We fit workshop transport to one customer's site at a time. These sites are machine shops without floor rails, and they need a self-propelled, battery-powered flat cart for heavy loads.

1. Payload 5 t: either long bars, shafts and tubes laid lengthwise, which must not roll off, or flat loads on timbers, with 5 t on as little as 1 m². Changing between the two takes ten minutes at most.
2. The crane may set the whole 5 t down up to 800 mm off the cart's centreline. No wheel may lift.
3. Deck at least 3.1 m by 1.9 m, and no higher than 500 mm. The whole cart must pass a door 2.8 m wide and park in a 3.9 m bay.
4. Empty mass under 5,000 kg, because site cranes must lift it.
5. Painted concrete floors, not to be marked, with low spots of 30 mm under one wheel and slopes of 3 degrees. Ground clearance at least 45 mm.
6. Turns end for end in an aisle 6.5 m wide.
7. Travels at 12 to 20 m/min beside a walking operator, by radio, with a wired control as backup.
8. 48 V on board and 3.5 kW of drive power, as our service contracts assume. Five hours of driving on a charge; recharged within 12 hours from a 230 V socket.
9. The emergency stop must survive any single fault (ISO 13849-1, category 3). The cart senses obstacles at both ends. A dead cart can be towed.
10. 60 carts a year, at a works cost of EUR 20,000 or less each.
11. The maker is a steel fabricator. Its laser takes sheets up to 3.0 m by 1.5 m, and it can't mould or cast elastomers.

---

**What 5 t off centre does to four wheels**

I allow 4.3 t for the cart, so it weighs 9.3 t laden, or 91 kN. With the load centred I estimate 25 to 27 kN on each driven wheel and 19 kN on each of the others.

The hard case is the load 800 mm off centre: 49 kN × 0.8 m = 39 kN m of tilt on a track of 1,540 mm. The second case is a 30 mm low spot, which a stiff frame on four fixed wheels can't follow. These two cases and the aisle settle the running gear.

| Question | Option | At the brief's limits | Result |
|---|---|---|---|
| Steering | Steered front axle, 45° lock | Outer corner sweeps a circle of about 8.4 m | Too wide |
| | Two driven rear wheels, two front casters | Turns about the rear axle; corner radius 2.83 m, circle 5.7 m | Chosen |
| Levelling | Four fixed wheels | A 30 mm low spot unloads a wheel | Fails |
| | Casters on a free rocker | Drive wheels take all the tilt: 26 + 39/1.54 = 51 kN; the other is almost unloaded | Over the tyre's 49 kN |
| | Rocker held by two gas springs | 26 + (39 − 8.9)/1.54 = 46 kN on a level floor | Chosen |
| Holding bars | Posts fixed to the deck | Obstruct flat loads | Fails |
| | Two lift-off barriers | Lift straight out of sockets | Chosen |

The load off centre also sizes the barrier beams. A single heavy bar about 630 mm off centre puts 24.5 kN on the front barrier midway across an 825 mm gap between the frame's members. A 60 × 60 × 6 tube of S235 would reach 258 MPa there, against a yield of 235. The beams are therefore 60 × 60 × 8 tube of S355: 24.5 kN × 825 mm / 4 / 23 cm³ = 220 MPa against a yield of 355, without any help from the deck plate.

**A rocker that stays level until it should give**

Each gas spring pushes with 24 kN at 370 mm from the pivot, so the rocker stays level up to 8.9 kN m. A 30 mm low spot turns it 1.1° and needs about 10 kN m. A drive wheel of the empty cart lifts only at about 17 kN m. Stops limit the swing to 2°.

The welded pivots won't line up exactly. Each rocker cheek therefore turns on its own spherical plain bearing. The front bearing locates the rocker and the rear one floats.

**Fitting it under a 450 mm deck**

The wheels are 300 mm. Fork, swivel ring and rocker plate stack up to 384 mm above the floor. The rocker's upper edge stands at up to 402 mm and comes to 425 mm at full tilt, under a deck plate at 432 mm. A 350 mm wheel would bring the deck to the 500 mm limit.

Two main beams of 260 × 180 × 20 tube leave 670 mm between them for the battery. In front, two nose beams of 120 × 120 × 16 tube carry the rocker over its dropped middle.

**Drive torque is set by the casters, not the slope**

- Slope: (0.052 + 0.03 rolling) × 91 kN × 0.15 m / 2 = 560 N m at each wheel.
- Swinging both laden casters round from rest: about 1,260 N m at a friction of 0.7, and 1,790 N m at 1. These are estimates to be tested.
- Available: 11.1 N m × 90 × 0.92 = 920 N m rated, and 1,840 N m at peak.
- Brake: 16 N m × 90 = 1,440 N m, against a slope pull of 360 N m.

Each 1.75 kW gear motor rides on the wheel's axle and lies in line with it. Tail to tail they leave 108 mm between them. A torque arm of 168 mm holds the reducer; at peak its rubber bush takes 1,840 / 0.168 = 11 kN of its rated 15 kN. Each wheel runs in two spherical roller bearings of 166 kN static rating, which also forgive welded forks.

**Cost: stock sections and only two casting patterns**

At 60 carts a year, press tools and moulds would not pay within EUR 20,000 a cart. Nearly everything is sawn or laser-cut. All four wheels share one cast centre and one cast bearing housing, so each pattern serves 240 and 480 castings a year. The tyres are bought with their polyurethane already on a steel band, and pressed on.

| Pieces | Material | Process and what it asks |
|---|---|---|
| Main, cross and nose beams, outriggers | S355 tube | Sawn square, welded |
| Deck plates, hatch panels | S235, 7.94 mm | Laser; three plates, the largest 2,200 × 1,490 mm |
| Fork legs, rocker cheeks, pivot lugs | S355 plate | Laser; legs and lugs bored, then welded on a mandrel |
| Wheel centres | Cast steel | Sand cast with 3° draft; turned, broached |
| Bearing housings | Ductile iron | Sand cast, turned |
| Axles, rocker pins | 42CrMo4 | Turned, milled, ground |
| Skirts, control box, pocket | S235 sheet | Laser; folded where needed |
| Barrier beams | S355 tube | Sawn, drilled |
| Barrier posts | S235 tube | Sawn, drilled |
| Barrier pads | TPU bar | Sawn; post pads also milled |
| Mats | Natural rubber sheet | Cut |
| Battery links | Copper | Laser, tinned |

**Battery, stop circuit and cables**

Twenty-four sealed lead-acid cells of 2 V and 250 Ah give 12 kWh. They are the cheaper purchase, and their mass still fits the limit. An on-board charger gives 30 A. A fan clears the bay during charging.

A two-channel safety relay watches the stop buttons on the door, the wired pendant and the radio. It drops the contactor, the controllers' enable inputs and both brakes. To tow, a lead replaces a link plug and feeds the brake coils only.

The pendant, which isn't in the model yet, is to come loose with each cart, on a 5 m cable. It needs a stop button with two contacts, four hold-to-run keys for the moves and one for fast. With their common 24 V feed they take 2 × 2 + 5 + 1 = 10 poles, all that the door's socket has.

For a drawbar, an M30 ring bolt screws into a tapped hole in the middle of either end band. The slope asks 0.082 × 91 = 7.5 kN. Each laden caster resists swinging with 310 N m at a friction of 0.7, on a trail of 110 mm, which asks up to 2 × 310 N m / 0.11 m = 5.6 kN more. Together that is 13 kN of the 31 kN that the bolt bears in line.

The drive cables and the rear lead cross the frame in bushed steel ducts. Only the control door's wires cross a moving joint, in a slack bow beside the hinges.

**Assembly and getting back in**

The frame and deck are welded, drilled and painted first. Each drive unit bolts up from below with eight M16 bolts and two dowels. The rocker is raised with its casters, and its pins are pushed in, the rear one first. Tray, cells, control box, skirts and mats follow.

Service is through ribbed hatch panels of 19 kg at most. To change a cell, the barriers and mats must come off first.

**Check against the brief**

| Need | Verdict |
|---|---|
| 1. 5 t, bars centred | Met; over an uneven floor 33 kN on a drive tyre and 25 on a caster, rated for 39 and 29 |
| 1. Bars kept centred in travel | Missed; the posts keep them on the deck, but nothing holds them in the middle, see below |
| 1. 5 t on 1 m², near mid-length | Met; one of two timbers laid along a single rib of a hatch panel gives about 200 MPa, against a yield of 355 |
| 1. 5 t on 1 m², at the front end | Missed; about 32 kN on each caster tyre, rated for 29 kN; the deck plate's 825 mm bays there have to be worked out too |
| 1. 5 t on 1 m², at the rear end | Missed over a low spot; each caster carries 4 to 5 kN, and 10 / 1.54 = 6.5 kN lifts one |
| 1. Changeover | To be timed; no tools needed |
| 2. 800 mm off centre, wheels | No wheel lifts on a level floor with the load near mid-length, but the heavier tyre's load is to be weighed: 45 to 47 kN of its 49 kN; missed over a low spot, where (39 + 10) / 1.54 = 32 kN lifts a drive wheel that carries 26 |
| 2. 800 mm off centre, load at an end | Missed; at the front a drive wheel lifts, at the rear one drive tyre takes about 60 kN |
| 2. 800 mm off centre, front barrier | Met; 220 MPa in the tube alone, against a yield of 355 |
| 3. Deck, height | Met: 3.5 × 2.2 m, 450 mm |
| 3. Overall | Met: 3.50 m long, 2.53 m wide over the hooks |
| 4. Mass | Met: 4,300 kg |
| 5. Slope, low spots, clearance | Met on even ground: 3°, 30 mm; 50 mm empty, and 46 to 48 mm on squeezed drive tyres; not shown at the foot of a slope, which rises 878 mm × 0.052 = 46 mm by the rear skirt; the lower edges of that skirt, of the corner plates beside it and of the side skirts' rear ends must be raised |
| 5. Floor marking | To be tested |
| 6. Turning | Met: 5.7 m |
| 7. Speed, radio | Met: 15.7 m/min; hand transmitter and receiver |
| 7. Wired control | Not shown; the pendant needs 10 poles, and its socket has 10, but it has to be chosen and added to the model |
| 8. 48 V, 3.5 kW | Met: 24 × 2 V, 2 × 1.75 kW |
| 8. Five hours | To be tested; 80 % of 12 kWh at an estimated 1.2 kW on the level gives 8 h |
| 8. Recharge | To be tested; 250 Ah / 30 A = 8.3 h plus the final stage |
| 9. Stop circuit | To be validated |
| 9. Sensors | Met: 0.3 to 3 m at both ends |
| 9. Towing | Missed so far; both ends take a ring bolt, but the tow lead's supply with a flat battery, and its way out of the shut control box, have to be worked out |
| 10. Cost | Not costed, which must be done before release; stock sections, two patterns and lead-acid cells serve it |
| 11. Maker's limits | Met: largest plate 2,200 × 1,490 mm; tyres bought, pads and mats cut from stock |

**Loads off centre need more than wheels**

None of these changes is in the model that follows yet. All hold up its release, the last unless the buyer answers no; so do the tow lead, the pendant, the raised skirts and the control box's move inboard, which are missing too.

- At an end or over a low spot, four screw props at the deck's corners must carry an off-centre load until it is centred; their seats in the frame have to be worked out.
- With the load far to one side, the lighter drive wheel keeps only 5 to 7 kN, too little grip to steer. Such a load must be centred before travel. Chocks on the barriers must keep bars there, and a load sensor in each drive fork must block travel with an uneven load. How the chocks lock against bars of any diameter and where the sensors sit have to be worked out, and the sensors' limit needs a test.
- For the buyer: must 5 t on 1 m² ever travel at an end? For the rear end the rocker would need softer springs, still to be worked out against the load 800 mm off centre. For the front end the casters would need tyres for 32 + 10 / 1.54 = 38.5 kN, and powered swivels, if room for their drives can be found around the rocker: swinging them from rest would ask 1,260 × 32 / 19 = 2,120 N m of each drive wheel, which slips at 0.7 × 13.5 kN × 0.15 m = 1,420 N m.

Weak spots that stay open:
- At a friction of 1, swinging the casters takes nearly all the peak torque, and on a 3° slope more: 1,790 + 360 = 2,150 N m of 1,840. Gear motors with a higher peak have to be found, unless a test on the buyer's floor shows less friction.
- The obstacle sensors are an aid, not part of the safety circuit. The risk assessment must settle whether a bumper at each end has to join it.
- The spare key on its ring, the switch's key, the stop button and the door's star knob stand 14, 7, 4 and 1 mm beyond the deck's edge, so the control box must move at least 14 mm inboard.

design.py (build123d, millimetres) builds the pieces and their assembly, and ends with product, the parts list, where each made piece names the folder of its shop programs. Its other words: bodies: what moves as one, the first standing still; joins: how the copies of a body hold; joints: a tree, each at 0 in the pose drawn; after: joints that move first; holds_by: the pair that keeps a setting, or hand, or load; stops: copies that meet at the end of a range; loops: pins that close a linkage; couples: gears, screws, belts and cables; followers: pushed along until they touch; rolls: how it runs on the floor; cables: drawn only; order: each copy with the way it comes from, and how far; show: about six seconds of the product at work; slack: loose by nature, but captive; along: threaded on before the wire is fixed; carries: the load of its use; yearly: how many are made in a year; spec: the ratings, loads, sizes and flows of such a product; drives: what moves each axis; tools: tool points with their payload; unit: two parts of one bought reducer or screw. Part 1 of 6:

FILE: design.py
"""5 t battery trackless transfer cart. The front is at -y, the cart's left side at +x."""
import math
from itertools import accumulate

from build123d import *


# ---- Stock sheet and plate
THIN, BOX_T, SKIRT_T, STAY_T, TRAY_T, DECK_T = 1.52, 2.28, 3.04, 3.42, 4.76, 7.94
CAP_T, KEEPER_T, PLATE_T, HEAVY_T = 9.53, 12.7, 19.05, 25.4
CLEAR = {3: 3.4, 4: 4.5, 5: 5.5, 6: 6.6, 8: 9, 10: 11, 12: 13.5, 16: 17.5}  # clearance holes
PITCH = {3: 0.5, 4: 0.7, 5: 0.8, 6: 1, 8: 1.25, 10: 1.5, 12: 1.75, 16: 2, 20: 2.5}

# ---- Body
DECK_W, DECK_L, OVERHANG, GROUND = 2200, 3500, 15, 50
FRAME_TOP, MAT_T = 432, 10
DECK_TOP = FRAME_TOP + DECK_T
MAT_TOP = DECK_TOP + MAT_T
HALF_W, HALF_L = DECK_W / 2 - OVERHANG, DECK_L / 2 - OVERHANG  # outer faces of the band
TRACK, FRONT_AXLE, REAR_AXLE = 1540, -1315, 860
SIDES = (-1, 1)  # right, left

# ---- Frame: tubes as (wide, high, wall, corner radius)
BAND = (40, 120)  # flat bar
TOW_EYE = (30, 392)  # tapped hole for a ring bolt in each end band: thread, height above the floor
MAIN = (260, 180, 20, 30)
CROSS = (180, 180, 20, 30)
RIB = (120, 120, 16, 24)  # outriggers and nose beams
BAND_LOW, MAIN_LOW = FRAME_TOP - BAND[1], FRAME_TOP - MAIN[1]
MAIN_X = 465
MAIN_IN, MAIN_OUT = MAIN_X - MAIN[0] / 2, MAIN_X + MAIN[0] / 2
CROSS_Y = (-960, 200, 560, 1160, 1500)
OUTRIGGER_Y = (-960, -600, -220, 200, 560, 1160, 1500)
MAIN_FRONT, MAIN_REAR = CROSS_Y[0] - CROSS[0] / 2, HALF_L - BAND[0] - CAP_T
MAIN_L, MAIN_MID = MAIN_REAR - MAIN_FRONT, (MAIN_REAR + MAIN_FRONT) / 2
CROSS_L, OUTRIGGER_L = 2 * MAIN_IN, HALF_W - BAND[0] - MAIN_OUT
NOSE_X, NOSE_L = 160, HALF_L - BAND[0] + MAIN_FRONT
LIFT_Y, LIFT_X = (-960, 1155), 1058
LUG_W, LUG_LOW, LUG_EYE, LUG_EYE_Z = 160, 205, 50, 262
CONDUIT_D, CONDUIT_WALL, CONDUIT_L = 32, 2, 400
END_BUSH_BORE, END_BUSH_L, END_BUSH_LIP, END_BUSH_GRIP = 23, 12, 3, 0.6
DUCT, DUCT_L, DUCT_X, DUCT_Y = (100, 60, 3, 5), 220, (-460, -90), 540  # two lengths in line; the right drive's cables leave between them
SHELF, SHELF_L, SHELF_Y, SHELF_Z = (130, 50, 3), 200, (-10, 380), 260.5
VENT_D, VENT_X, VENT_Z = 50, (-275, 0, 275), 370  # through the cross beams at both ends of the battery's bay
FAN, FAN_PITCH = (60, 25), 50  # before the middle vent

# ---- Deck and mat
# A hatch is a row of ribbed panels of 19 kg at most. A panel: its pitch, and how far its ribs and its holes for the mat's screws lie from its middle
BATTERY_PANEL, MOTOR_PANEL = (256, 80, 60), (240, 70, 88)
BATTERY_PANELS, MOTOR_PANELS = [k * BATTERY_PANEL[0] for k in range(-3, 1)], [REAR_AXLE + s * MOTOR_PANEL[0] / 2 for s in SIDES]
BATTERY_HATCH, MOTOR_HATCH = ((row[0] - panel[0] / 2, row[-1] + panel[0] / 2) for row, panel in ((BATTERY_PANELS, BATTERY_PANEL), (MOTOR_PANELS, MOTOR_PANEL)))
SEAM_OFF = 15
DECK_SEAMS = (OUTRIGGER_Y[0] + SEAM_OFF, OUTRIGGER_Y[4] - SEAM_OFF)  # each is butt-welded on the flat of a cross beam and its two outriggers
HATCH_HALF, HATCH_GAP, HATCH_SCREW_X = 420, 2, 390
HATCH_SCREWS = [(s * HATCH_SCREW_X, y) for s in SIDES for y in BATTERY_PANELS + MOTOR_PANELS]
HATCH_RIB, HATCH_RIB_L, HAND_SLOT, HAND_X = (20, 30), 2 * MAIN_IN - 10, (110, 32), 250
MAT_X, MAT_Y = (80, 1000), (60, 828, 1655)
MAT_HOLES = [(x, y) for x in MAT_X for y in MAT_Y] + [(545, MAT_Y[-1])]
MAT_SCREWS = [(s * x, t * y) for s in SIDES for t in SIDES for x, y in MAT_HOLES]
MAT_GAP = 1

# ---- Skirts
SKIRT_TOP, SCREW_Z = 322, (84, 298)
HANGER, HANGER_HOLE, HANGER_LOW = (50, 50, 8), 25, 70  # angle
FLAT_HANGER, SEAM_HOLE = (80, 10), 18  # flat bar
HANGER_L = BAND_LOW - HANGER_LOW
CORNER_X, CORNER_Y = HALF_W - HANGER_HOLE, HALF_L - HANGER_HOLE
POCKET_Y, RECESS_Y = (-725, -392), (-342, 270)
RIGHT_FRONT_SCREWS = (-CORNER_Y, -1240, POCKET_Y[0] - HANGER_HOLE)
POCKET_SCREW = POCKET_Y[1] + HANGER_HOLE
RIGHT_REAR_SCREWS = (310, 765, 1320, CORNER_Y)
LEFT_FRONT_SCREWS = (-CORNER_Y, -1200, -540, -SEAM_HOLE)
LEFT_REAR_SCREWS = (SEAM_HOLE, 690, 1320, CORNER_Y)
END_SCREWS = {-1: (-CORNER_X, -495, -SEAM_HOLE), 1: (SEAM_HOLE, 575, CORNER_X)}  # lamp skirt, sensor skirt
SEAM_GAP = 0.5  # each sheet stands back so far from a seam
OPENING_W, OPENING_LOW, WINDOW_R = 230, 172, 12
PATTERN_Z, PATTERN_R, PATTERN_SLIT, PATTERN_EYE = 185, 75, 4, 34  # the wheel-shaped vent
PATTERN_RING, PATTERN_HALF, PATTERN_TOP, PATTERN_EAR, PATTERN_BLOCK = (44, 57), 92, 50, 22, (44, 20)
CORNER_W, CORNER_TOP = 220, 429
LAMP_WINDOW, SENSOR_WINDOW, RADIO_WINDOW = (-320, 95, 66), (287, 80, 44), (497, 108, 58)  # middle, wide, high
SILL, SILL_R = 152, 2  # lower edge of the small windows, and its corners
LAMP_BRACKET, SENSOR_BRACKET = (82, 70, 48), (68, 60, 42)  # wide, deep, between the screws
BRACKET_DROP, BRACKET_SCREW_Z, BRACKET_LIFT = 30, 136, 2.5
LAMP_IN, SENSOR_IN, DEVICE_HOLES = 33, 30, 36  # from the skirt's face; between a device's two screws
POCKET_FLOOR, POCKET_DEEP, POCKET_TOP = 206, 225, 310
POCKET_EYES, POCKET_EYE_Z, POCKET_EYE_D, POCKET_SLOT, POCKET_SLOT_Z = 156, 160, 34, (190, 20), 97
POCKET_PLAY = 4  # between the welded hangers; the pocket is screwed to the front one, and its panel has slots
POCKET_W = POCKET_Y[1] - POCKET_Y[0] - POCKET_PLAY
POCKET_MID = POCKET_Y[0] + POCKET_W / 2
ISOLATOR, ISOLATOR_AT, ISOLATOR_NECK, ISOLATOR_PITCH = (72, 45), (115, 52), 48, 56  # the battery switch in the pocket's back wall: square, deep
CHARGER, CHARGER_IN = (170, 260, 112), 30  # deep, wide, high; behind the panel
CHARGER_SCREWS = [(CHARGER_IN + CHARGER[0] / 2 + a, b) for a in (-65, 65) for b in (-80, 80)]

# ---- Barriers
BARRIER_Y = (-1267, 1068)
TUBE, BEAM_TUBE = (60, 60, 6, 9), (60, 60, 8, 12)  # posts and beams, equal outside; their walls take M6
POST_X, POST_LOW, POST_TOP = 1145, 400, 728
POST_IN, BEAM_TOP = POST_X - TUBE[0] / 2, MAT_TOP + TUBE[1]
STRIP_W, STRIP_T, STRIP_LAP, STRIP_TOP, STRIP_SCREW = 40, 5, 22, 716, 9
BEAM_STRIP_L, POST_STRIP_L = 2 * (POST_IN + STRIP_LAP), STRIP_TOP - BEAM_TOP + STRIP_LAP
BEAM_SCREW_X, POST_SCREW_Z = [270 * k for k in range(-4, 5)], (532, 614, 696)
PAD_T, PAD_TOP, PAD_SCREW_Z, PAD_SINK, PAD_BORE = 25, 725, (565, 632, 700), 11, 15
PAD_L = PAD_TOP - BEAM_TOP - PAD_T
HOOK_D, HOOK_R, HOOK_Z, HOOK_LEGS = 16, 38, 612, (56, 36)
# Two pins under each beam drop into sockets under the deck, which are tacked with the barrier as their gauge
STAKE_D, STAKE_LOW, STAKE_TIP, STAKE_HOLE, STAKE_WELD_ROOM, SLEEVE = 30, 347, 4, 31, 46, (50, 8, 90)  # the socket: outside, wall, long
STAKE_X, STAKE_L = HALF_W - BAND[0] - SLEEVE[0] / 2, BEAM_TOP - BEAM_TUBE[2] - STAKE_LOW
STAKES = [(s * STAKE_X, y) for y in BARRIER_Y for s in SIDES]

# ---- Wheel and its bearings; u is the distance along the axle from the wheel's middle
# The shop can't cast polyurethane, so each centre takes a press-on tyre, whose tread is cast on a steel band
WHEEL_D, WHEEL_W, TREAD_IN, TREAD_EDGE, TYRE_BORE, TYRE_GRIP = 300, 160, 260, 3.5, 240, 0.25  # the fit is tight over the whole tolerance of the band
RIM_D = TYRE_BORE + TYRE_GRIP
CROWN = 4  # lets a laden caster swivel; the drive treads are flat, and 25 kN squeezes them by a twelfth
AXLE_Z = WHEEL_D / 2
HUB_D, RIM_IN, WEB_T, CAST_DRAFT, CAST_FILLET = 116, 196, 32, 3, 8
SEAT_D, SEAT_GRIP, JOURNAL_D, JOURNAL_GRIP, STUB_D, STUB_PLAY, STUB_U = 65, 0.06, 60, 0.022, 55, 0.03, 220  # the hub's fit, H7/s6, carries the torque
SEAT_L, HUB_MOUTH_D = 124, 66  # beyond the fit the hub's bore is wider, and leads the axle in
WHEEL_KEY, STUB_KEY = (18, 11, 110, 7, 4.4), (16, 10, 90, 6, 4.3)  # DIN 6885: wide, high, long, depth in shaft and hub
STUB_KEY_U, STUB_KEYWAY = STUB_U - STUB_KEY[2] / 2, (*STUB_KEY[:2], 2 * STUB_KEY[2], *STUB_KEY[3:])  # the stub's two keyways run out at its end
BEARING_OD, BEARING_W, BEARING_U = 110, 34, 94  # sealed spherical roller bearing BS2-2212
BEARING_OUT = BEARING_U + BEARING_W
AXLE_U, AXLE_TAP = BEARING_OUT - 0.5, (28, 36)  # thread and drill depth
SPACER_D, END_PLATE_T, SLIP = 76, 9, 0.1
LEG_U, LEG_BORE, LEG_R = 88, 135, 98
LEG_OUT = LEG_U + PLATE_T
FLANGE_D, FLANGE_U, LIP_D, BOLT_CIRCLE, BOLTS = 185, 132, 98, 160, 6
COVER_T, COVER_ROOM, END_PLAY = 12, 6.5, 0.5  # each outer ring floats so far both ways, which takes up the width of a welded fork
COVER_U, RING_U = FLANGE_U + COVER_T, FLANGE_U + COVER_T / 2  # the ring is the open cover toward a gear motor
EDGE = 1  # lead-in chamfers
BOLT_SPOTS = [(BOLT_CIRCLE / 2 * math.cos(math.radians(a)), BOLT_CIRCLE / 2 * math.sin(math.radians(a))) for a in range(30, 360, 360 // BOLTS)]

# ---- Forks
TRAIL, FORK_Z, LEG_AHEAD, LEG_BEHIND, LEG_NOSE = 110, 306, 105, 125, 110  # a leg's top edge, from the swivel's axis
FORK_TOP = FORK_Z + HEAVY_T
FORK_RIB_H, FORK_RIB_AT = 55, 80
CASTER_TOP, CASTER_TOP_R, RING_SINK, RING_RELIEF, RING_DRAIN = 260, 30, 3, (190, 5), (10, 50)  # the closed top shields the swivel ring; its drain: hole, ahead of the axis
RING_TAP = (21, 23)  # thread and drill depth of the swivel ring's screws, which end above the legs
DRIVE_TOP, DRIVE_BOLT_X = (350, 470), 145
DRIVE_BOLTS = [(s * DRIVE_BOLT_X, t * y) for s in SIDES for t in SIDES for y in (115, 205)]
# Two dowels are pressed into the frame's pad. The fork has a round hole for one, and for the other a slot that points at it and takes up the error of their pitch
DRIVE_DOWELS, DOWEL_D, DOWEL_L, DOWEL_GRIP, DOWEL_PLAY, DOWEL_SLOT_L = [(s * DRIVE_BOLT_X, 0) for s in SIDES], 12, 40, 0.02, 0.03, 15
FIXTURE_HOLES = [(x, t * 60) for x, _ in DRIVE_DOWELS for t in SIDES]  # screws hold the fork on the mill by these
DRIVE_PAD_L = OUTRIGGER_Y[5] - OUTRIGGER_Y[4] - RIB[0]

# ---- Geared brake motor, 48 V, 1.75 kW, 1500 rpm, 90:1; u as above
RATIO, GEAR_D, OUTPUT_D, OUTPUT_U, CARRIER_U = 90, 138, 80, 280, 306
MOTOR_U, BRAKE_U, ENCODER_U, TAIL_U, BRAKE_D, ENCODER_D, SHAFT_D = 360, 620, 678, 716, 128, 58, 20
TERMINAL_U, TERMINAL_OUT = (460, 490), 108
# It rides on the axle's stub, on two opposed keys, and only a rubber-bushed torque arm ties it to the fork. Counted as one and a half, the keys bear 75 MPa at the rated torque and 150 at peak
SET_SCREW, SET_SCREW_U = (10, 10), 156  # thread, long; one bears on each key, in the open gap before the torque arm, and they keep the hollow shaft against the wheel's bearing
CASE_U, CASE_FLANGE, PILOT = 185, 16, (124, 5)
ARM_AT, ARM_R, ARM_EYE_R, ARM_U = (160, 52), 95, 42, CASE_U - PLATE_T / 2  # the eye lies ahead of the axle and above it
ARM_BUSH, ARM_BUSH_GRIP, ARM_PIN_D, JIG_HOLE = (30, 55, 40), 0.05, 45, 25  # the bush: bore, outside, long
ARM_SHOULDER, ARM_END = (ARM_U + s * ARM_BUSH[2] / 2 for s in SIDES)

# ---- Rocker
SWIVEL_Y, PIVOT_Z, ROCK = FRONT_AXLE - TRAIL, 190, 2
CHEEK_IN, CHEEK_FILLET = 140, 30
CHEEK_OUT = CHEEK_IN + HEAVY_T
CHEEK = [(0, 90), (330, 90), (520, 182), (580, 290), (620, 338), (910, 338), (910, 392), (660, 402), (490, 402), (380, 280), (0, 280)]
TIE, TIES = (80, 80, 8, 12), [(250, 190), (500, 325)]
SEAT_OD, SEAT_T, SEAT_SPIGOT, SEAT_BORE = 165, 4, 8, 90
SEAT_FACE = (170, 1.5)  # across, deep; milled into the caster plate on the welded rocker, flat to 0.03
CASTER_PLATE_L, ACCESS_D = 270, 16  # the deck has a hole over each screw of a swivel's inner ring
# Each cheek turns on a spherical plain bearing in a bolted boss, so the two pins need not be in line. The front bearing locates the rocker; the rear one floats
PIN_D, PIN_PLAY, PIN_TIP, PIN_HEAD = 50, 0.03, 4, 30  # it stands out so far at the rear inner lug, and at an outer lug
PIN_NOSE = (4, 14)  # the taper that finds the bores: deep, long
BALL_BORE, BALL_OD, BALL_W, BALL_RACE, BALL_D = 60, 90, 44, 36, 80  # GE 60, ISO 12240-1: bore, outside, inner and outer ring's width, sphere
BOSS_D, BOSS_FLANGE, BOSS_LIP, BOSS_CIRCLE = 120, (180, 12), 8, 150
BOSS_OUT = CHEEK_OUT + BOSS_FLANGE[1]
BOSS_IN, BALL_AT = BOSS_OUT - BALL_RACE - BOSS_LIP, BOSS_OUT - BALL_RACE / 2
# Two top-hat spacers are pressed into each bearing and rise with the rocker; their chamfers and the bevels on the lugs' lower edges lead it in
PIVOT_COLLAR, PIVOT_SPIGOT_L, PIVOT_GRIP, PIVOT_BORE, PIVOT_LEAD_IN = (70, 18), 21, 0.03, PIN_D + 0.05, 2  # the collar: outside, long
LUG_PLAYS, LUG_BORE, LUG_BEVEL = (0.25, 4), PIN_D + 0.3, 4  # beside each collar, front and rear; the two lugs of a fork are welded on a shouldered mandrel
LUG_GAPS = [BALL_W + 2 * (PIVOT_COLLAR[1] + play) for play in LUG_PLAYS]
PIVOT_LUGS = [(BALL_AT - gap / 2 - HEAVY_T, BALL_AT + gap / 2) for gap in LUG_GAPS]
PIVOT_LUG_OUT = [outer + HEAVY_T for _, outer in PIVOT_LUGS]
PIVOT_LUG_HALF, PIVOT_LUG_R = 195, 85
PIN_ENDS = (-LUG_GAPS[1] - 2 * HEAVY_T - PIN_TIP, PIN_HEAD)  # from the outer lug's face
KEEPER, KEEPER_BITE, KEEPER_SCREWS, KEEPER_PLAY = (160, 40), 8, 120, 0.3
KEEPER_Z = PIVOT_Z - PIN_D / 2 + KEEPER_BITE - KEEPER[1] / 2
ROCKER_STOP = (60, 40)
# Two gas springs of 24 kN stand fully out and just touch the level rocker. It stays level up to 8.9 kN m, which keeps both drive wheels down
# with 5 t against the posts, and gives way to an uneven floor before a drive wheel of the empty cart lifts (17 kN m)
SPRING_X, SPRING_BEAM_L, SPRING_SEAT_W, SPRING_SEAT_Z, SPRING_BOLT = 370, 220, 130, 165, (20, 70, 100)  # the bolt: thread, long, radius of its tip
GAS_D, GAS_ROD, GAS_STROKE, GAS_L, GAS_FOOT, GAS_SCREWS = 75, 45, 25, 95, (130, 76, 12), 104
SPRING_BEAM_X, SPRING_TIP = NOSE_X + (RIB[0] + SPRING_BEAM_L) / 2, BAND_LOW - GAS_FOOT[2] - GAS_L

# ---- Battery: 24 cells of 2 V, 250 Ah
CELL, CELL_GAP, POLE_AT, POLE_D, POLE_H = (158, 135, 310), 1, 40, 24, 18
CELL_COLUMNS, CELL_ROWS, BATTERY_Y, TRAY_LOW = 4, 6, -410, GROUND
TRAY_W, TRAY_INSIDE = CELL_COLUMNS * (CELL[0] + CELL_GAP) + 12, CELL_ROWS * (CELL[1] + CELL_GAP) + 2
TRAY_L, TRAY_FLANGE, TRAY_R, TRAY_END_FLANGE = TRAY_INSIDE + 30, 430, 5, 40
TRAY_BOLTS = [(s * 395, y) for s in SIDES for y in (-360, -120, 120, 360)]
DRAIN_D, DRAINS = 12, [(s * CELL[0], t * TRAY_INSIDE / 4) for s in SIDES for t in SIDES]
CELL_Z = TRAY_LOW + TRAY_T
CELL_TOP = CELL_Z + CELL[2]
POLE_TOP = CELL_TOP + POLE_H
CELL_X = [(k - (CELL_COLUMNS - 1) / 2) * (CELL[0] + CELL_GAP) for k in range(CELL_COLUMNS)]
CELL_Y = [BATTERY_Y + (k - (CELL_ROWS - 1) / 2) * (CELL[1] + CELL_GAP) for k in range(CELL_ROWS)]
LINK_W, SHORT_LINK, LONG_LINK = 25, CELL[1] + CELL_GAP - 2 * POLE_AT, CELL[0] + CELL_GAP
HOLD_BAR, HOLD_X, HOLD_Y = (30, 8), CELL[0] + CELL_GAP, TRAY_INSIDE / 2 + 26
TAPE_T, HOLD_Z = 3, CELL_TOP + 2  # the bars squeeze their foam tape by a third
SHROUD_T, SHROUD_PLAY, SHROUD_SKIRT, SHROUD_BARB = 1.5, 0.2, 3, 0.6  # the insulating covers that snap over links and lugs
BATTERY_FUSE_AT = (CELL_X[-1], 250)  # on the tray's end, under the plus pole

# ---- Control box
BOX_X, BOX_Y, BOX_Z = (-1065, -790), (-335, 265), (62, 300)
BOX_MID, BOX_DEEP, BOX_H = sum(BOX_Y) / 2, BOX_X[1] - BOX_X[0] - BOX_T, BOX_Z[1] - BOX_Z[0]
DOOR_Y, DOOR_Z, DOOR_GAP = (-305, 232), (74, 280), 1.5
KEY_AT, METER_AT, STOP_AT, SELECTOR_AT, SOCKET_AT = (195, 188), (100, 188), (5, 188), (-88, 188), (-175, 188)
BUTTONS_AT, KNOB_AT, LATCH_AT, HINGE_Z = [(-250, 212), (-250, 130)], (0, 254), (213, 98), (115, 239)
PANEL_HOLE, METER_D = 22.3, 52
DOOR_LAP, DOOR_STOP_OUT, SEAL = 5, (21, 13, 8), (6, 5)  # the frame that the door shuts on: past the hinge side, the latch side and the other two; its foam is squeezed by a third
DOOR_RIB_W, DOOR_RIB_Y, DOOR_RIB_Z, WEEP = 20, (-270, 200), (82, 236), (4, -20, 240)  # the floor's drain: hole, place
DOOR_SWING, STAY_PIVOT, STAY_PIN = 110, (16, 150), (36, 260)  # the stay's screw on the door and its pin on the floor, inward from the hinges and along the door
STAY_W, STAY_PIN_D, STAY_PIN_L, STAY_POST_D, STAY_SHOULDER, STAY_PLAY = 14, 6, 36, 12, (5.5, 4), 0.3
LATCH_REACH, LATCH_RIVET_HOLE, CATCH_SCREWS = 29.5, 4.1, [(11, -9), (11, 9)]
HINGE_SCREWS = [(9.9, -17), (12.9, 0), (9.9, 17)]
RAIL, RAIL_X, RAIL_BOLTS, RAIL_Y = (60, BAND_LOW - BOX_Z[1]), (-1020, -615), (-745, -640), OUTRIGGER_Y[2:4]
GLAND_Y, GLAND_Z, GLAND_BORE = [-315 + 35 * k for k in range(16)], 268, 16.2
BACK_Y, BACK_Z, BACK_T, BACK_STANDOFF, BOARD_STANDOFF = (-295, 222), (82, 250), TRAY_T, 10, 12  # the mounting plate
BACK_X = BOX_X[1] - BACK_STANDOFF - BACK_T  # its face
BACK_SCREWS = [(y, z) for y in (BACK_Y[0] + 10, BACK_Y[1] - 10) for z in (BACK_Z[0] + 10, BACK_Z[1] - 10)]
BOARD, BOARD_AT = (150, 110, 1.6), (-199, 190)
BOARD_SPOTS = [(x, t * y) for x, y in ((-70, 50), (0, 26), (70, 50)) for t in SIDES]
# Units on the mounting plate: middle (y, z), size (wide, high, deep), between the screws (y, z)
CONTROLLER = ((96, 146, 62), (80, 130))
CONTROLLERS_AT = [(30, 166), (-70, 166)]  # right, left
CONTACTOR, CONTACTOR_AT = ((56, 76, 70), (0, 62)), (150, 122)
FUSE, FUSE_AT = ((36, 120, 40), (0, 104)), (100, 166)  # holder for ANL links, whose studs are 61 apart
SMALL_FUSE, CONTROL_FUSE_AT, CHARGE_FUSE_AT = ((22, 64, 28), (0, 52)), (135, 204), (163, 204)
SAFETY_RELAY, SAFETY_RELAY_AT = ((24, 122, 110), (0, 112)), (193, 166)
CONVERTER, CONVERTER_AT = ((140, 46, 40), (126, 0)), (-199, 108)

# ---- Bought swivel ring
SWIVEL_D = 115  # bore
SWIVEL_OD = 240  # outer diameter
SWIVEL_B = 28  # width
SWIVEL_PITCH = 178  # rollers' circle
SWIVEL_ROLLER = 11.2  # roller diameter, about
SWIVEL_N = 12  # holes in each ring
SWIVEL_PCI = 139  # inner ring's holes' circle
SWIVEL_TH = 8  # inner ring's thread, right through
SWIVEL_PCO = 217  # outer ring's holes' circle
SWIVEL_HOLE = 9  # outer ring's screw hole
SWIVEL_HEAD = 14  # counterbore diameter
SWIVEL_SINK = 8.6  # counterbore depth

# ---- Bought grease nipple
NIPPLE_D = 8  # thread, major diameter
NIPPLE_DEEP = 5.5  # length of the thread
NIPPLE_AF = 9  # hexagon, across flats
NIPPLE_BODY = 3  # height of the hexagon
NIPPLE_HEAD = 6.5  # diameter of the head's bead, which the coupler grips

# ---- Bought cable gland
GLAND_D = 16  # entry thread, major diameter
GLAND_TL = 8  # length of the entry thread, from the hexagon
GLAND_RING = 1  # sealing ring under the hexagon, squeezed
GLAND_S = 19  # spanner size of body and dome nut
GLAND_H = 23  # height above the panel, tightened
GLAND_HEX = 5.5  # top of the body's hexagon above the panel
GLAND_NECK = 16.1  # neck inside the dome nut
GLAND_SEAL = 13.2  # outside of the seal
GLAND_CMAX = 10  # thickest cable
GLAND_NS = 22  # spanner size of the locknut
GLAND_NT = 5  # thickness of the locknut
GLAND_PANEL = BOX_T  # panel between sealing ring and locknut, as drawn

# ---- Bought door hinge
HINGE_L = 50  # length along the pin
HINGE_W = 40  # width, open flat
HINGE_T = 1.2  # leaf thickness
HINGE_K = 5.0  # knuckle diameter
HINGE_PIN = 2.6  # pin diameter
HINGE_N = 5  # knuckles
HINGE_HOLE = 3.3  # screw hole
HINGE_SINK = 5.7  # countersink diameter, 90 degrees
HINGE_HX = [9.9, 12.9, 9.9]  # each hole of a leaf: from the pin's axis
HINGE_HY = [-17, 0, 17]  # each hole of a leaf: along the pin, from the middle

# ---- Bought toggle latch
LATCH_L = 90  # length shut, from the lever's tail to the bail's end
LATCH_W = 30  # width over the bail
LATCH_T = 1.5  # sheet thickness
LATCH_XB = 33  # bail's outer end, from the lever's pivot
LATCH_WIRE = 3.5  # the bail's diameter
LATCH_ZP = 10  # lever's pivot above the base's back
LATCH_ZB = 7.4  # middle of the bail above the base's back
LATCH_RP = 8  # lever's height above its pivot
LATCH_E = 8  # bail's pivot behind the lever's pivot
LATCH_PIN = 4  # rivet diameter
LATCH_BL = 51  # base's tail, from the lever's pivot
LATCH_HX = [-13, -44]  # screw holes, from the lever's pivot
LATCH_HOLE = 4.5  # screw hole
LATCH_LOCK = 5  # padlock hole in the base's tongue

# ---- Bought blind rivet
RIVET_D = 4  # body diameter
RIVET_GRIP = BOX_T + LATCH_T  # stack that it is set in
RIVET_HEAD = 8.4  # head diameter
RIVET_RIM = 0.59  # thickness of the head's rim, over the sheet
RIVET_CROWN = 1.7  # greatest height of the head over the sheet
RIVET_BULB = 5.8  # diameter of the set blind end
RIVET_MANDREL = 2.45  # mandrel diameter

# ---- Bought catch plate
CATCH_W = 30  # width
CATCH_T = 1.5  # sheet thickness
CATCH_LONG = 18.35  # length over all
CATCH_HOOK = 15.5  # hook's width; goes inside the bail
CATCH_ZB = 7.4  # middle of the bail above the back
CATCH_BAR = 3.5  # wire that the hook takes
CATCH_HX = 11  # screw holes behind the bearing line
CATCH_PITCH = 18  # between the two screw holes
CATCH_HOLE = 4.5  # screw hole

# ---- Bought quarter-turn latch with a star knob
KNOB_D = 50  # diameter over the lobes
KNOB_H = 34  # height
KNOB_HUB = 18  # hub diameter
KNOB_HUB_H = 17  # hub's face to the lobes' underside
KNOB_INSERT = 11  # diameter of the steel moulded in
KNOB_BORE = 18  # depth of the spindle's anchor
KNOB_SPINDLE, KNOB_SQUARE = 10, 7
KNOB_BARREL, KNOB_FLANGE = 16, (22, 2)  # the housing's thread, and its sealing flange
KNOB_CAM, KNOB_GRIP = (18, 30, 3), 2 * BOX_T + STAY_T  # the cam: wide, reach, thick; its face lies so far behind the door's

# ---- Bought key and selector switches
SWITCH_BEZEL = 30  # bezel diameter
SWITCH_RIM = 9  # bezel height above the panel
KEY_FACE, SELECTOR_FACE = 19, 23  # diameter of the turning part in the bezel
KEY_TALL, SELECTOR_TALL = 42, 25  # highest point above the panel
SELECTOR_REACH = 14  # handle's length from the axis to its pointer end
SWITCH_DRAWN = 45
SWITCH_DEPTH = 45  # depth behind the panel's front, without wires
SWITCH_BLOCK_W = 10  # width of one contact block; the key switch has one, the selector three
KEY_BOW, KEY_BLADE, KEY_T, KEY_EYE = (24, 20, 7), (8, 24), 2, 5  # the bow: wide, long, corner; its eye's diameter, and distance from the end
KEY_RING_D, KEY_RING_WIRE, KEY_RING_T = 20, 1.6, 2.4  # the split ring that carries the spare key

# ---- Bought stop button
STOP_D = 22  # threaded body in the hole
STOP_COLLAR = 29.5  # collar diameter
STOP_COLLAR_H = 11  # collar height
STOP_HEAD = 40  # mushroom head diameter
STOP_HEAD_H = 19  # head height
STOP_RISE = 39  # head's top above the panel
STOP_TRAVEL = 5  # travel to the latch
STOP_PANEL = BOX_T  # panel thickness that it is drawn for
STOP_MAX_PANEL = 5  # thickest panel
STOP_NUT = 29  # fixing ring diameter
STOP_NUT_H = 6  # fixing ring height
STOP_DEEP = 47  # depth behind the panel's front
STOP_BLOCK_W = 10  # width of one contact block
STOP_BLOCK_L = 38  # length of the contact blocks
STOP_BLOCKS = 2  # contact blocks side by side
STOP_SCREW = 5.5  # head of a terminal screw

# ---- Bought pendant socket
SOCKET_RING = 9  # pins on a circle round the middle one
SOCKET_PC = 11  # pins' circle
SOCKET_PIND = 1.2  # pin diameter
SOCKET_THREAD = 20  # thread, pitch 1 mm
SOCKET_FRONT = 13  # from the panel's back to the front end
SOCKET_FLANGE = 24  # flange diameter
SOCKET_FT = 2.5  # flange thickness
SOCKET_REAR = 20  # diameter behind the flange
SOCKET_BACK = 8.5  # from the panel's back to the insert's end
SOCKET_CUP = 5  # length of the solder cups
SOCKET_L = 26.5  # length overall
SOCKET_INSIDE = 17  # bore for the plug
SOCKET_NUT = 23  # nut across flats
SOCKET_NUTT = 2  # nut thickness
SOCKET_CAP = (23, 7, 1.5)  # screw cap: diameter, length of its thread, floor
CAP_CHAIN = [(3, 13.5), (34, 17), (34, 1.5), (11, 1.5)]  # from the cap's rivet to the nut: below the axis, before the door; drawn as a cord

# ---- Bought push button
BUTTON_BEZEL = 29.5  # bezel diameter
BUTTON_BEZEL_H = 11  # bezel height
BUTTON_THREAD = 22  # barrel thread, major diameter
BUTTON_BUTTON = 22.5  # button diameter
BUTTON_RAISE = 6  # button's top above the bezel
BUTTON_TRAVEL = 4  # button travel
BUTTON_PANEL = BOX_T  # panel thickness for which the nut is drawn
BUTTON_BLOCKS = [-10]  # x of each contact block's middle
BUTTON_BLOCK_L = 40  # contact block length, along y
BUTTON_DEPTH = 52  # depth behind the panel's front


# ---- Sketches that several pieces share
def tube_section(w, h, wall, r):
    with BuildSketch() as section:
        RectangleRounded(w, h, r)
        RectangleRounded(w - 2 * wall, h - 2 * wall, r - wall, mode=Mode.SUBTRACT)
    return section.sketch


def bent_section(corners, t, r):
    """Sheet of thickness t along a middle line through corners, with inner bend radius r."""
    with BuildSketch() as section:
        with BuildLine():
            FilletPolyline(*corners, radius=r + t / 2)
            offset(amount=t / 2, kind=Kind.INTERSECTION)
        make_face()
        for end, before in ((corners[0], corners[1]), (corners[-1], corners[-2])):
            way = Vector(end) - Vector(before)
            with Locations(Location(end, math.degrees(math.atan2(way.Y, way.X)))):
                Rectangle(t, 1.2 * t, align=(Align.MIN, Align.CENTER), mode=Mode.SUBTRACT)
    return section.sketch


def span(a0, a1, b0, b1, r=0):
    """A rectangle between two pairs of coordinates."""
    with BuildSketch() as area:
        with Locations(((a0 + a1) / 2, (b0 + b1) / 2)):
            RectangleRounded(a1 - a0, b1 - b0, r) if r else Rectangle(a1 - a0, b1 - b0)
    return area.sketch


def circles(d, spots):
    with BuildSketch() as holes:
        with Locations(*spots):
            Circle(d / 2)
    return holes.sketch


def ring_of(diameter, count):
    return [(diameter / 2 * math.cos(2 * math.pi * k / count), diameter / 2 * math.sin(2 * math.pi * k / count)) for k in range(count)]


def grid(middle, between):
    """Two or four spots round a middle."""
    return sorted({(middle[0] + s * between[0] / 2, middle[1] + t * between[1] / 2) for s in SIDES for t in SIDES})


def profile(points):
    """A closed outline of (radius, z), ready to revolve about z."""
    with BuildSketch(Plane.XZ) as outline:
        Polygon(*points, align=None)
    return outline.sketch


def ring_profile(bore, outside, low, high, edge=EDGE):
    a, b = bore / 2, outside / 2
    return [(a + edge, low), (b - edge, low), (b, low + edge), (b, high - edge), (b - edge, high), (a + edge, high), (a, high - edge), (a, low + edge)]


def turned(points):
    with BuildPart() as piece:
        revolve(profile(points), axis=Axis.Z)
    return piece.part


def sawn(section, length):
    """A length of tube along x."""
    with BuildPart() as tube:
        extrude(Plane.YZ * tube_section(*section), amount=length / 2, both=True)
    return tube.part


# ---- Frame
def band(half):
    """Along x; the mitres fall back toward +y."""
    with BuildPart() as bar:
        with BuildSketch():
            Trapezoid(2 * half, BAND[0], 45)
        extrude(amount=BAND[1] / 2, both=True)
    return bar.part


def make_side_band():
    return band(HALF_L)


def make_end_band():
    with BuildPart() as bar:
        add(band(HALF_W))
        extrude(Plane.XZ * circles(TOW_EYE[0], [(0, TOW_EYE[1] - FRAME_TOP + BAND[1] / 2)]), amount=BAND[0], both=True, mode=Mode.SUBTRACT)
    return bar.part


def main_beam_holes(side):
    """Tapped holes of the top and the bottom wall, and room for the tip of a mat screw; along the beam and across it."""
    across = lambda x: side * (MAIN_X - abs(x))
    top = [(y - MAIN_MID, across(x)) for x, y in HATCH_SCREWS if x > 0]
    tips = [(y - MAIN_MID, across(x)) for x, y in MAT_SCREWS if MAIN_IN < x < MAIN_OUT and y > MAIN_FRONT]
    return top, [(BATTERY_Y + y - MAIN_MID, across(x)) for x, y in TRAY_BOLTS if x > 0], tips


def main_beam(side):
    top, bottom, tips = main_beam_holes(side)
    with BuildPart() as beam:
        add(sawn(MAIN, MAIN_L))
        extrude(Plane.XY.offset(MAIN[1] / 2) * circles(8, top), amount=-MAIN[2], mode=Mode.SUBTRACT)
        extrude(Plane.XY.offset(MAIN[1] / 2) * circles(CLEAR[10], tips), amount=-MAIN[2], mode=Mode.SUBTRACT)
        extrude(Plane.XY.offset(-MAIN[1] / 2) * circles(12, bottom), amount=MAIN[2], mode=Mode.SUBTRACT)
    return beam.part


def make_right_main_beam():
    return main_beam(-1)


def make_left_main_beam():
    return main_beam(1)


def make_beam_cap():
    with BuildPart() as cap:
        with BuildSketch():
            RectangleRounded(MAIN[0] - MAIN[2], MAIN[1] - MAIN[2], MAIN[3] - MAIN[2] / 2)
            with Locations((0, -MAIN[1] / 2 + 2 * MAIN[2])):
                Circle(6, mode=Mode.SUBTRACT)  # vent and drain
        extrude(amount=CAP_T)
    return cap.part


def make_cross_beam():
    return sawn(CROSS, CROSS_L)


VENTS, FAN_SCREWS = [(x, VENT_Z - FRAME_TOP + CROSS[1] / 2) for x in VENT_X], grid((0, 0), (FAN_PITCH, FAN_PITCH))
FAN_HOLES = [(x, VENTS[1][1] + z) for x, z in FAN_SCREWS]


def make_vent_beam():
    with BuildPart() as beam:
        add(sawn(CROSS, CROSS_L))
        extrude(Plane.XZ * circles(VENT_D, VENTS), amount=CROSS[0], both=True, mode=Mode.SUBTRACT)
        extrude(Plane.XZ.offset(CROSS[0] / 2) * circles(4, FAN_HOLES), amount=-CROSS[2], mode=Mode.SUBTRACT)
    return beam.part


def make_outrigger():
    return sawn(RIB, OUTRIGGER_L)


HANGING_HOLES = [(x + MAIN_OUT + OUTRIGGER_L / 2, 0) for x in RAIL_BOLTS]


def make_box_outrigger():
    with BuildPart() as beam:
        add(sawn(RIB, OUTRIGGER_L))
        extrude(Plane.XY.offset(-RIB[1] / 2) * circles(12, HANGING_HOLES), amount=RIB[2], mode=Mode.SUBTRACT)
    return beam.part


def make_nose_beam():
    return sawn(RIB, NOSE_L)


SPRING_HOLES = grid((SPRING_X - SPRING_BEAM_X, 0), (GAS_SCREWS, 0))


def make_spring_beam():
    with BuildPart() as beam:
        add(sawn(RIB, SPRING_BEAM_L))
        extrude(Plane.XY.offset(-RIB[1] / 2) * circles(12, SPRING_HOLES), amount=RIB[2], mode=Mode.SUBTRACT)
    return beam.part


def make_spring_beam_cap():
    w, h, wall, r = RIB
    with BuildPart() as cap:
        with BuildSketch():
            RectangleRounded(w - wall, h - wall, r - wall / 2)
        extrude(amount=TRAY_T)
    return cap.part


def make_lifting_lug():
    with BuildPart() as lug:
        with BuildSketch() as outline:
            add(span(-LUG_W / 2, LUG_W / 2, LUG_LOW - LUG_EYE_Z, BAND_LOW - LUG_EYE_Z))
            fillet(outline.vertices().group_by(Axis.Y)[0], 15)
            Circle(LUG_EYE / 2, mode=Mode.SUBTRACT)
        extrude(amount=PLATE_T)
    return lug.part


def make_drive_pad():
    with BuildPart() as pad:
        with BuildSketch():
            Rectangle(DRIVE_TOP[0], DRIVE_PAD_L)
            add(circles(16, DRIVE_BOLTS), mode=Mode.SUBTRACT)
        extrude(amount=HEAVY_T)
        with Locations(*[Plane((x, y, 0), z_dir=(0, 0, -1)) for x, y in DRIVE_DOWELS]):
            CounterSinkHole((DOWEL_D - DOWEL_GRIP) / 2, DOWEL_D / 2 + EDGE, counter_sink_angle=90)
    return pad.part


KEEPER_HOLES = [(s * KEEPER_SCREWS / 2, KEEPER_Z - PIVOT_Z) for s in SIDES]


def make_pivot_lug():
    top = BAND_LOW - PIVOT_Z
    with BuildPart() as lug:
        with BuildSketch() as outline:
            Polygon((-PIVOT_LUG_R, -PIVOT_LUG_R), (PIVOT_LUG_R, -PIVOT_LUG_R), (PIVOT_LUG_HALF, top - 30), (PIVOT_LUG_HALF, top), (-PIVOT_LUG_HALF, top), (-PIVOT_LUG_HALF, top - 30), align=None)
            fillet(outline.vertices().group_by(Axis.Y)[0], 30)
            add(circles(12, KEEPER_HOLES), mode=Mode.SUBTRACT)
        extrude(amount=HEAVY_T)
        with Locations(Plane.XY.offset(HEAVY_T), Plane.YX):
            CounterSinkHole(LUG_BORE / 2, LUG_BORE / 2 + EDGE, counter_sink_angle=90)
        with BuildSketch(Plane.YZ):  # the bevels of the lower edge
            with Locations((-PIVOT_LUG_R, 0), (-PIVOT_LUG_R, HEAVY_T)):
                RegularPolygon(LUG_BEVEL, 4)
        extrude(amount=PIVOT_LUG_HALF, both=True, mode=Mode.SUBTRACT)
    return lug.part


def make_rocker_stop():
    with BuildPart() as block:
        with BuildSketch():
            RectangleRounded(*ROCKER_STOP, 3)
        extrude(amount=HEAVY_T)
    return block.part


HANGER_HOLES_Z = [z - HANGER_LOW for z in SCREW_Z]


def make_hanger():
    w, h, t = HANGER
    with BuildPart() as angle:
        with BuildSketch():
            Polygon((0, 0), (w, 0), (w, t), (t, t), (t, h), (0, h), align=None)
        extrude(amount=HANGER_L)
        holes = circles(8, [(HANGER_HOLE, z) for z in HANGER_HOLES_Z])
        extrude(Plane.XZ * holes, amount=-t, mode=Mode.SUBTRACT)
        extrude(Plane.YZ * holes, amount=t, mode=Mode.SUBTRACT)
    return angle.part


def make_flat_hanger():
    w, t = FLAT_HANGER
    with BuildPart() as bar:
        extrude(span(-w / 2, w / 2, 0, t), amount=HANGER_L)
        extrude(Plane.XZ * circles(8, [(s * SEAM_HOLE, z) for s in SIDES for z in HANGER_HOLES_Z]), amount=-t, mode=Mode.SUBTRACT)
    return bar.part


def make_conduit():
    with BuildPart() as pipe:
        with BuildSketch(Plane.YZ):
            Circle(CONDUIT_D / 2)
            Circle(CONDUIT_D / 2 - CONDUIT_WALL, mode=Mode.SUBTRACT)
        extrude(amount=CONDUIT_L / 2, both=True)
    return pipe.part


def make_cable_duct():
    return sawn(DUCT, DUCT_L)


def make_cable_shelf():
    w, h, t = SHELF
    with BuildPart() as angle:
        with BuildSketch():
            Polygon((0, 0), (w, 0), (w, t), (t, t), (t, h), (0, h), align=None)
        extrude(amount=SHELF_L)
    return angle.part


# ---- Deck
def mat_screws_between(y0, y1, hatch=None):
    """The mat's screws on a deck plate, without those over its hatch."""
    return [(x, y) for x, y in MAT_SCREWS if y0 < y < y1 and not (hatch and abs(x) < HATCH_HALF and hatch[0] < y < hatch[1])]


DECK_PLATES = {"front": (-DECK_L / 2, DECK_SEAMS[0], None), "middle": (*DECK_SEAMS, BATTERY_HATCH), "rear": (DECK_SEAMS[1], DECK_L / 2, MOTOR_HATCH)}


def deck_plate(y0, y1, hatch):
    with BuildPart() as plate:
        with BuildSketch() as outline:
            add(span(-DECK_W / 2, DECK_W / 2, y0, y1))
            if corners := [v for v in outline.vertices() if abs(v.Y) > HALF_L]:
                fillet(corners, 10)
            if hatch:
                add(span(-HATCH_HALF, HATCH_HALF, *hatch), mode=Mode.SUBTRACT)
            add(circles(8, mat_screws_between(y0, y1, hatch)), mode=Mode.SUBTRACT)
            if stakes := [(x, y) for x, y in STAKES if y0 < y < y1]:
                add(circles(SLEEVE[0] - 2 * SLEEVE[1], stakes), mode=Mode.SUBTRACT)
            if y0 < SWIVEL_Y:
                with Locations(*grid((0, SWIVEL_Y), (TRACK, 0))):
                    add(circles(ACCESS_D, ring_of(SWIVEL_PCI, SWIVEL_N)), mode=Mode.SUBTRACT)
        extrude(amount=DECK_T)
    return plate.part


def make_front_deck():
    return deck_plate(*DECK_PLATES["front"])


def make_middle_deck():
    return deck_plate(*DECK_PLATES["middle"])


def make_rear_deck():
    return deck_plate(*DECK_PLATES["rear"])


SINK_M8, SINK_M12 = 18, 27  # countersinks for ISO 10642


PANEL_SCREWS = grid((0, 0), (2 * HATCH_SCREW_X, 0))


def panel_mat_screws(panel):
    return grid((0, 0), (2 * MAT_X[0], 2 * panel[2]))


def hatch_panel(panel):
    with BuildPart() as plate:
        with BuildSketch():
            RectangleRounded(2 * (HATCH_HALF - HATCH_GAP), panel[0] - 2 * HATCH_GAP, 5)
            with GridLocations(2 * HAND_X, 0, 2, 1):
                SlotOverall(*HAND_SLOT, mode=Mode.SUBTRACT)
            add(circles(8, panel_mat_screws(panel)), mode=Mode.SUBTRACT)
        extrude(amount=DECK_T)
        with Locations(*[(x, y, DECK_T) for x, y in PANEL_SCREWS]):
            CounterSinkHole(CLEAR[8] / 2, SINK_M8 / 2, counter_sink_angle=90)
    return plate.part


def make_battery_hatch():
    return hatch_panel(BATTERY_PANEL)


def make_motor_hatch():
    return hatch_panel(MOTOR_PANEL)


def make_hatch_rib():
    with BuildPart() as rib:
        Box(HATCH_RIB_L, *HATCH_RIB)
    return rib.part


def mat_quarter(barrier):
    with BuildPart() as mat:
        with BuildSketch() as outline:
            add(span(MAT_GAP, DECK_W / 2, MAT_GAP, DECK_L / 2))
            fillet(outline.vertices().sort_by_distance((0, 0, 0))[-1], 10)
            add(circles(12, MAT_HOLES), mode=Mode.SUBTRACT)  # the screw heads draw into the rubber
            add(circles(STAKE_WELD_ROOM, [(STAKE_X, abs(barrier))]), mode=Mode.SUBTRACT)
        extrude(amount=MAT_T / 2, both=True)
    return mat.part


def make_mat():
    return mat_quarter(BARRIER_Y[0])


def make_rear_mat():
    return mat_quarter(BARRIER_Y[1])


# ---- Skirts, drawn as they hang: along the cart, and height above the floor
def arc_slot(inner, outer, start, end):
    with BuildSketch() as slot:
        with BuildLine():
            a, b = CenterArc((0, 0), inner, start, end - start), CenterArc((0, 0), outer, start, end - start)
            Line(a @ 0, b @ 0)
            Line(a @ 1, b @ 1)
        make_face()
    return slot.sketch


def wheel_pattern():
    w, top, t, (block_w, block_h) = PATTERN_HALF, PATTERN_TOP, PATTERN_SLIT, PATTERN_BLOCK
    with BuildSketch() as pattern:
        Polygon((block_w / 2 + 8, top), (block_w / 2 + 8, top - t), (w - t, top - t), (w - t, PATTERN_EAR + 2), (PATTERN_R, PATTERN_EAR - 11), (PATTERN_R + 3, PATTERN_EAR - 14), (w, PATTERN_EAR), (w, top), align=None)
        add(arc_slot(PATTERN_R - t, PATTERN_R, -52, 1))
        add(arc_slot(PATTERN_R - t, PATTERN_R, -86, -58))
        add(arc_slot(*PATTERN_RING, -84, 0))
        mirror(about=Plane.YZ)
        Circle(PATTERN_EYE / 2)
        add(span(-block_w / 2, block_w / 2, top - block_h, top))
    return pattern.sketch


def window(middle, w, h):
    with BuildSketch() as opening:
        add(span(middle - w / 2, middle + w / 2, SILL, SILL + h))
        fillet(opening.vertices().group_by(Axis.Y)[-1], WINDOW_R)
        fillet(opening.vertices().group_by(Axis.Y)[0], SILL_R)
    return opening.sketch


def screw_holes(columns):
    return circles(CLEAR[8], [(a, z) for a in columns for z in SCREW_Z])


def side_skirt(y0, y1, screws, lift, axle, radio=None):
    with BuildPart() as skirt:
        with BuildSketch():
            add(span(y0, y1, GROUND, SKIRT_TOP, 2))
            add(span(lift - OPENING_W / 2, lift + OPENING_W / 2, OPENING_LOW, FRAME_TOP, WINDOW_R), mode=Mode.SUBTRACT)
            with Locations((axle, PATTERN_Z)):
                add(wheel_pattern(), mode=Mode.SUBTRACT)
            add(screw_holes(screws), mode=Mode.SUBTRACT)
            if radio:
                add(window(*radio), mode=Mode.SUBTRACT)
        extrude(amount=SKIRT_T)
    return skirt.part


def make_right_front_skirt():
    return side_skirt(-HALF_L, POCKET_Y[0] - SEAM_GAP, RIGHT_FRONT_SCREWS, LIFT_Y[0], FRONT_AXLE)


def make_right_rear_skirt():
    return side_skirt(RECESS_Y[1], HALF_L, RIGHT_REAR_SCREWS, LIFT_Y[1], REAR_AXLE, RADIO_WINDOW)


def make_left_front_skirt():
    return side_skirt(-HALF_L, -SEAM_GAP, LEFT_FRONT_SCREWS, LIFT_Y[0], FRONT_AXLE)


def make_left_rear_skirt():
    return side_skirt(SEAM_GAP, HALF_L, LEFT_REAR_SCREWS, LIFT_Y[1], REAR_AXLE)

def end_skirt(side, opening, bracket):
    with BuildPart() as skirt:
        with BuildSketch():
            add(span(*sorted((side * SEAM_GAP, side * (HALF_W + SKIRT_T))), GROUND, SKIRT_TOP, 2))
            add(window(*opening), mode=Mode.SUBTRACT)
            add(screw_holes(END_SCREWS[side]), mode=Mode.SUBTRACT)
            add(circles(CLEAR[6], grid((opening[0], BRACKET_SCREW_Z), (bracket[2], 0))), mode=Mode.SUBTRACT)
        extrude(amount=SKIRT_T)
    return skirt.part


def make_lamp_skirt():
    return end_skirt(-1, LAMP_WINDOW, LAMP_BRACKET)


def make_sensor_skirt():
    return end_skirt(1, SENSOR_WINDOW, SENSOR_BRACKET)


def make_corner_plate():
    with BuildPart() as plate:
        with BuildSketch():
            add(span(HALF_W + SKIRT_T - CORNER_W, HALF_W + SKIRT_T, GROUND, CORNER_TOP, 2))
            add(screw_holes([CORNER_X]), mode=Mode.SUBTRACT)
        extrude(amount=THIN / 2, both=True)
    return plate.part


BRACKET_SEAT = SILL + BRACKET_LIFT + BOX_T  # the shelf's top
BRACKET_HOLE_DROP = BRACKET_SEAT - BRACKET_SCREW_Z


def bracket(w, deep, screws, device_in):
    """An angle whose flange lies before y = 0; the shelf's top is z = 0."""
    t = BOX_T
    with BuildPart() as angle:
        extrude(Plane.YZ * bent_section([(-t / 2, -BRACKET_DROP - t), (-t / 2, -t / 2), (deep, -t / 2)], t, t), amount=w / 2, both=True)
        if screws:
            extrude(Plane.XZ * circles(CLEAR[6], grid((0, -BRACKET_HOLE_DROP), (screws, 0))), amount=t, mode=Mode.SUBTRACT)
        extrude(circles(CLEAR[4], grid((0, device_in), (DEVICE_HOLES, 0))), amount=-t, mode=Mode.SUBTRACT)
    return angle.part


def make_lamp_bracket():
    return bracket(*LAMP_BRACKET, LAMP_IN)


def make_sensor_bracket():
    return bracket(*SENSOR_BRACKET, SENSOR_IN)


def make_receiver_bracket():
    return bracket(*SENSOR_BRACKET[:2], None, SENSOR_IN)


def make_pocket_panel():
    with BuildPart() as panel:
        with BuildSketch():
            add(span(POCKET_Y[0] + SEAM_GAP, RECESS_Y[0], GROUND, SKIRT_TOP, 2))
            add(span(POCKET_Y[0], POCKET_Y[0] + POCKET_W - SKIRT_T, POCKET_FLOOR, FRAME_TOP), mode=Mode.SUBTRACT)
            add(circles(POCKET_EYE_D, grid((POCKET_MID, POCKET_EYE_Z), (POCKET_EYES, 0))), mode=Mode.SUBTRACT)
            with Locations((POCKET_MID, POCKET_SLOT_Z)):
                SlotOverall(*POCKET_SLOT, mode=Mode.SUBTRACT)
            with Locations(*[(POCKET_SCREW, z) for z in SCREW_Z]):
                SlotCenterToCenter(POCKET_PLAY, CLEAR[8], mode=Mode.SUBTRACT)
        extrude(amount=SKIRT_T)
    return panel.part


POCKET_H, POCKET_RELIEF = POCKET_TOP - POCKET_FLOOR, 3
POCKET_SIDE_L, POCKET_BACK_W = POCKET_DEEP - 2 * SKIRT_T - POCKET_RELIEF, POCKET_W - 4 * SKIRT_T - 2 * POCKET_RELIEF
ISOLATOR_SCREWS = grid((0, 0), (ISOLATOR_PITCH, ISOLATOR_PITCH))
ISOLATOR_HOLES = [(ISOLATOR_NECK + 0.5, ISOLATOR_AT), *[(CLEAR[5], spot) for spot in grid(ISOLATOR_AT, (ISOLATOR_PITCH, ISOLATOR_PITCH))]]


def make_pocket():
    """Open toward -x; the floor's top is z = 0."""
    t, side, back = SKIRT_T, (POCKET_W - SKIRT_T) / 2, POCKET_DEEP - SKIRT_T / 2
    with BuildPart() as pocket:
        extrude(Plane.YZ * bent_section([(-side, POCKET_H), (-side, -t / 2), (side, -t / 2), (side, POCKET_H)], t, t), amount=POCKET_SIDE_L)
        extrude(Plane.XZ * bent_section([(0, -t / 2), (back, -t / 2), (back, POCKET_H)], t, t), amount=POCKET_BACK_W / 2, both=True)
        extrude(Plane.XZ * circles(CLEAR[8], [(HANGER_HOLE, SCREW_Z[1] - POCKET_FLOOR)]), amount=POCKET_W, mode=Mode.SUBTRACT)
        for d, spot in ISOLATOR_HOLES:
            extrude(Plane.YZ.offset(POCKET_DEEP) * circles(d, [spot]), amount=-t, mode=Mode.SUBTRACT)
        extrude(circles(CLEAR[6], CHARGER_SCREWS), amount=-t, mode=Mode.SUBTRACT)
    return pocket.part


# ---- Barriers
BEAM_SCREW_Z = BEAM_TOP - STRIP_LAP + STRIP_SCREW
POST_SCREW_X = POST_IN + STRIP_LAP - STRIP_SCREW
POST_L, POST_MID, POST_FOOT_L = POST_TOP - MAT_TOP, (POST_TOP + MAT_TOP) / 2, MAT_TOP - POST_LOW
BEAM_HOLES = [(x, BEAM_SCREW_Z - BEAM_TOP + TUBE[1] / 2) for x in BEAM_SCREW_X]
POST_HOLES = [(z - POST_MID, POST_X - POST_SCREW_X) for z in POST_SCREW_Z]
POST_PAD_HOLES = [(z - POST_MID, 0) for z in PAD_SCREW_Z]


def make_barrier_beam():
    with BuildPart() as beam:
        add(sawn(BEAM_TUBE, 2 * POST_IN))
        extrude(Plane.XZ * circles(6, BEAM_HOLES), amount=TUBE[0], both=True, mode=Mode.SUBTRACT)
        extrude(circles(STAKE_HOLE, grid((0, 0), (2 * STAKE_X, 0))), amount=-TUBE[1], mode=Mode.SUBTRACT)
    return beam.part


def make_barrier_pin():
    return turned([(0, 0), (STAKE_D / 2 - STAKE_TIP, 0), (STAKE_D / 2, STAKE_TIP), (STAKE_D / 2, STAKE_L), (0, STAKE_L)])


def make_barrier_socket():
    d, wall, length = SLEEVE
    return plain_ring(d - 2 * wall, d, -length, 0)


def make_post():
    """Along x, with the padded face at +z."""
    with BuildPart() as post:
        add(sawn(TUBE, POST_L))
        extrude(Plane.XZ * circles(6, POST_HOLES), amount=TUBE[0], both=True, mode=Mode.SUBTRACT)
        extrude(circles(6, POST_PAD_HOLES), amount=TUBE[1], mode=Mode.SUBTRACT)
    return post.part


def make_post_foot():
    """The stub that is butt-welded under a post and hangs beside the deck's edge."""
    return sawn(TUBE, POST_FOOT_L)


def make_post_cap():
    with BuildPart() as cap:
        with BuildSketch():
            RectangleRounded(TUBE[0] - 2, TUBE[1] - 2, TUBE[3] - 1)
        extrude(amount=SKIRT_T)
    return cap.part


def make_hook():
    with BuildPart() as hook:
        with BuildLine(Plane.XZ) as path:
            Line((0, -HOOK_LEGS[0]), (0, 0))
            ThreePointArc((0, 0), (HOOK_R, HOOK_R), (2 * HOOK_R, 0))
            Line((2 * HOOK_R, 0), (2 * HOOK_R, -HOOK_LEGS[1]))
        with BuildSketch(Plane.XY.offset(-HOOK_LEGS[0])):
            Circle(HOOK_D / 2)
        sweep(path=path.wire())
    return hook.part


BEAM_STRIP_HOLES = [(x, STRIP_SCREW - STRIP_W / 2) for x in BEAM_SCREW_X]
POST_STRIP_HOLES = [(z - BEAM_TOP + STRIP_LAP, STRIP_SCREW - STRIP_W / 2) for z in POST_SCREW_Z]


def strip(corners, holes):
    with BuildPart() as bar:
        with BuildSketch():
            Polygon(*corners, align=None)
            add(circles(CLEAR[6], holes), mode=Mode.SUBTRACT)
        extrude(amount=STRIP_T / 2, both=True)
    return bar.part


def make_beam_strip():
    end, w = BEAM_STRIP_L / 2 - SEAM_GAP, STRIP_W
    return strip([(-end, -w / 2), (end, -w / 2), (end - w, w / 2), (w - end, w / 2)], BEAM_STRIP_HOLES)


def make_post_strip():
    w = STRIP_W
    return strip([(SEAM_GAP, -w / 2), (POST_STRIP_L, -w / 2), (POST_STRIP_L, w / 2), (w + SEAM_GAP, w / 2)], POST_STRIP_HOLES)


PAD_W = TUBE[0] - 1
PAD_HOLES = [(z - BEAM_TOP - PAD_T, 0) for z in PAD_SCREW_Z]


def make_beam_pad():
    with BuildPart() as pad:
        Box(2 * POST_IN - 2, PAD_W, PAD_T)
    return pad.part
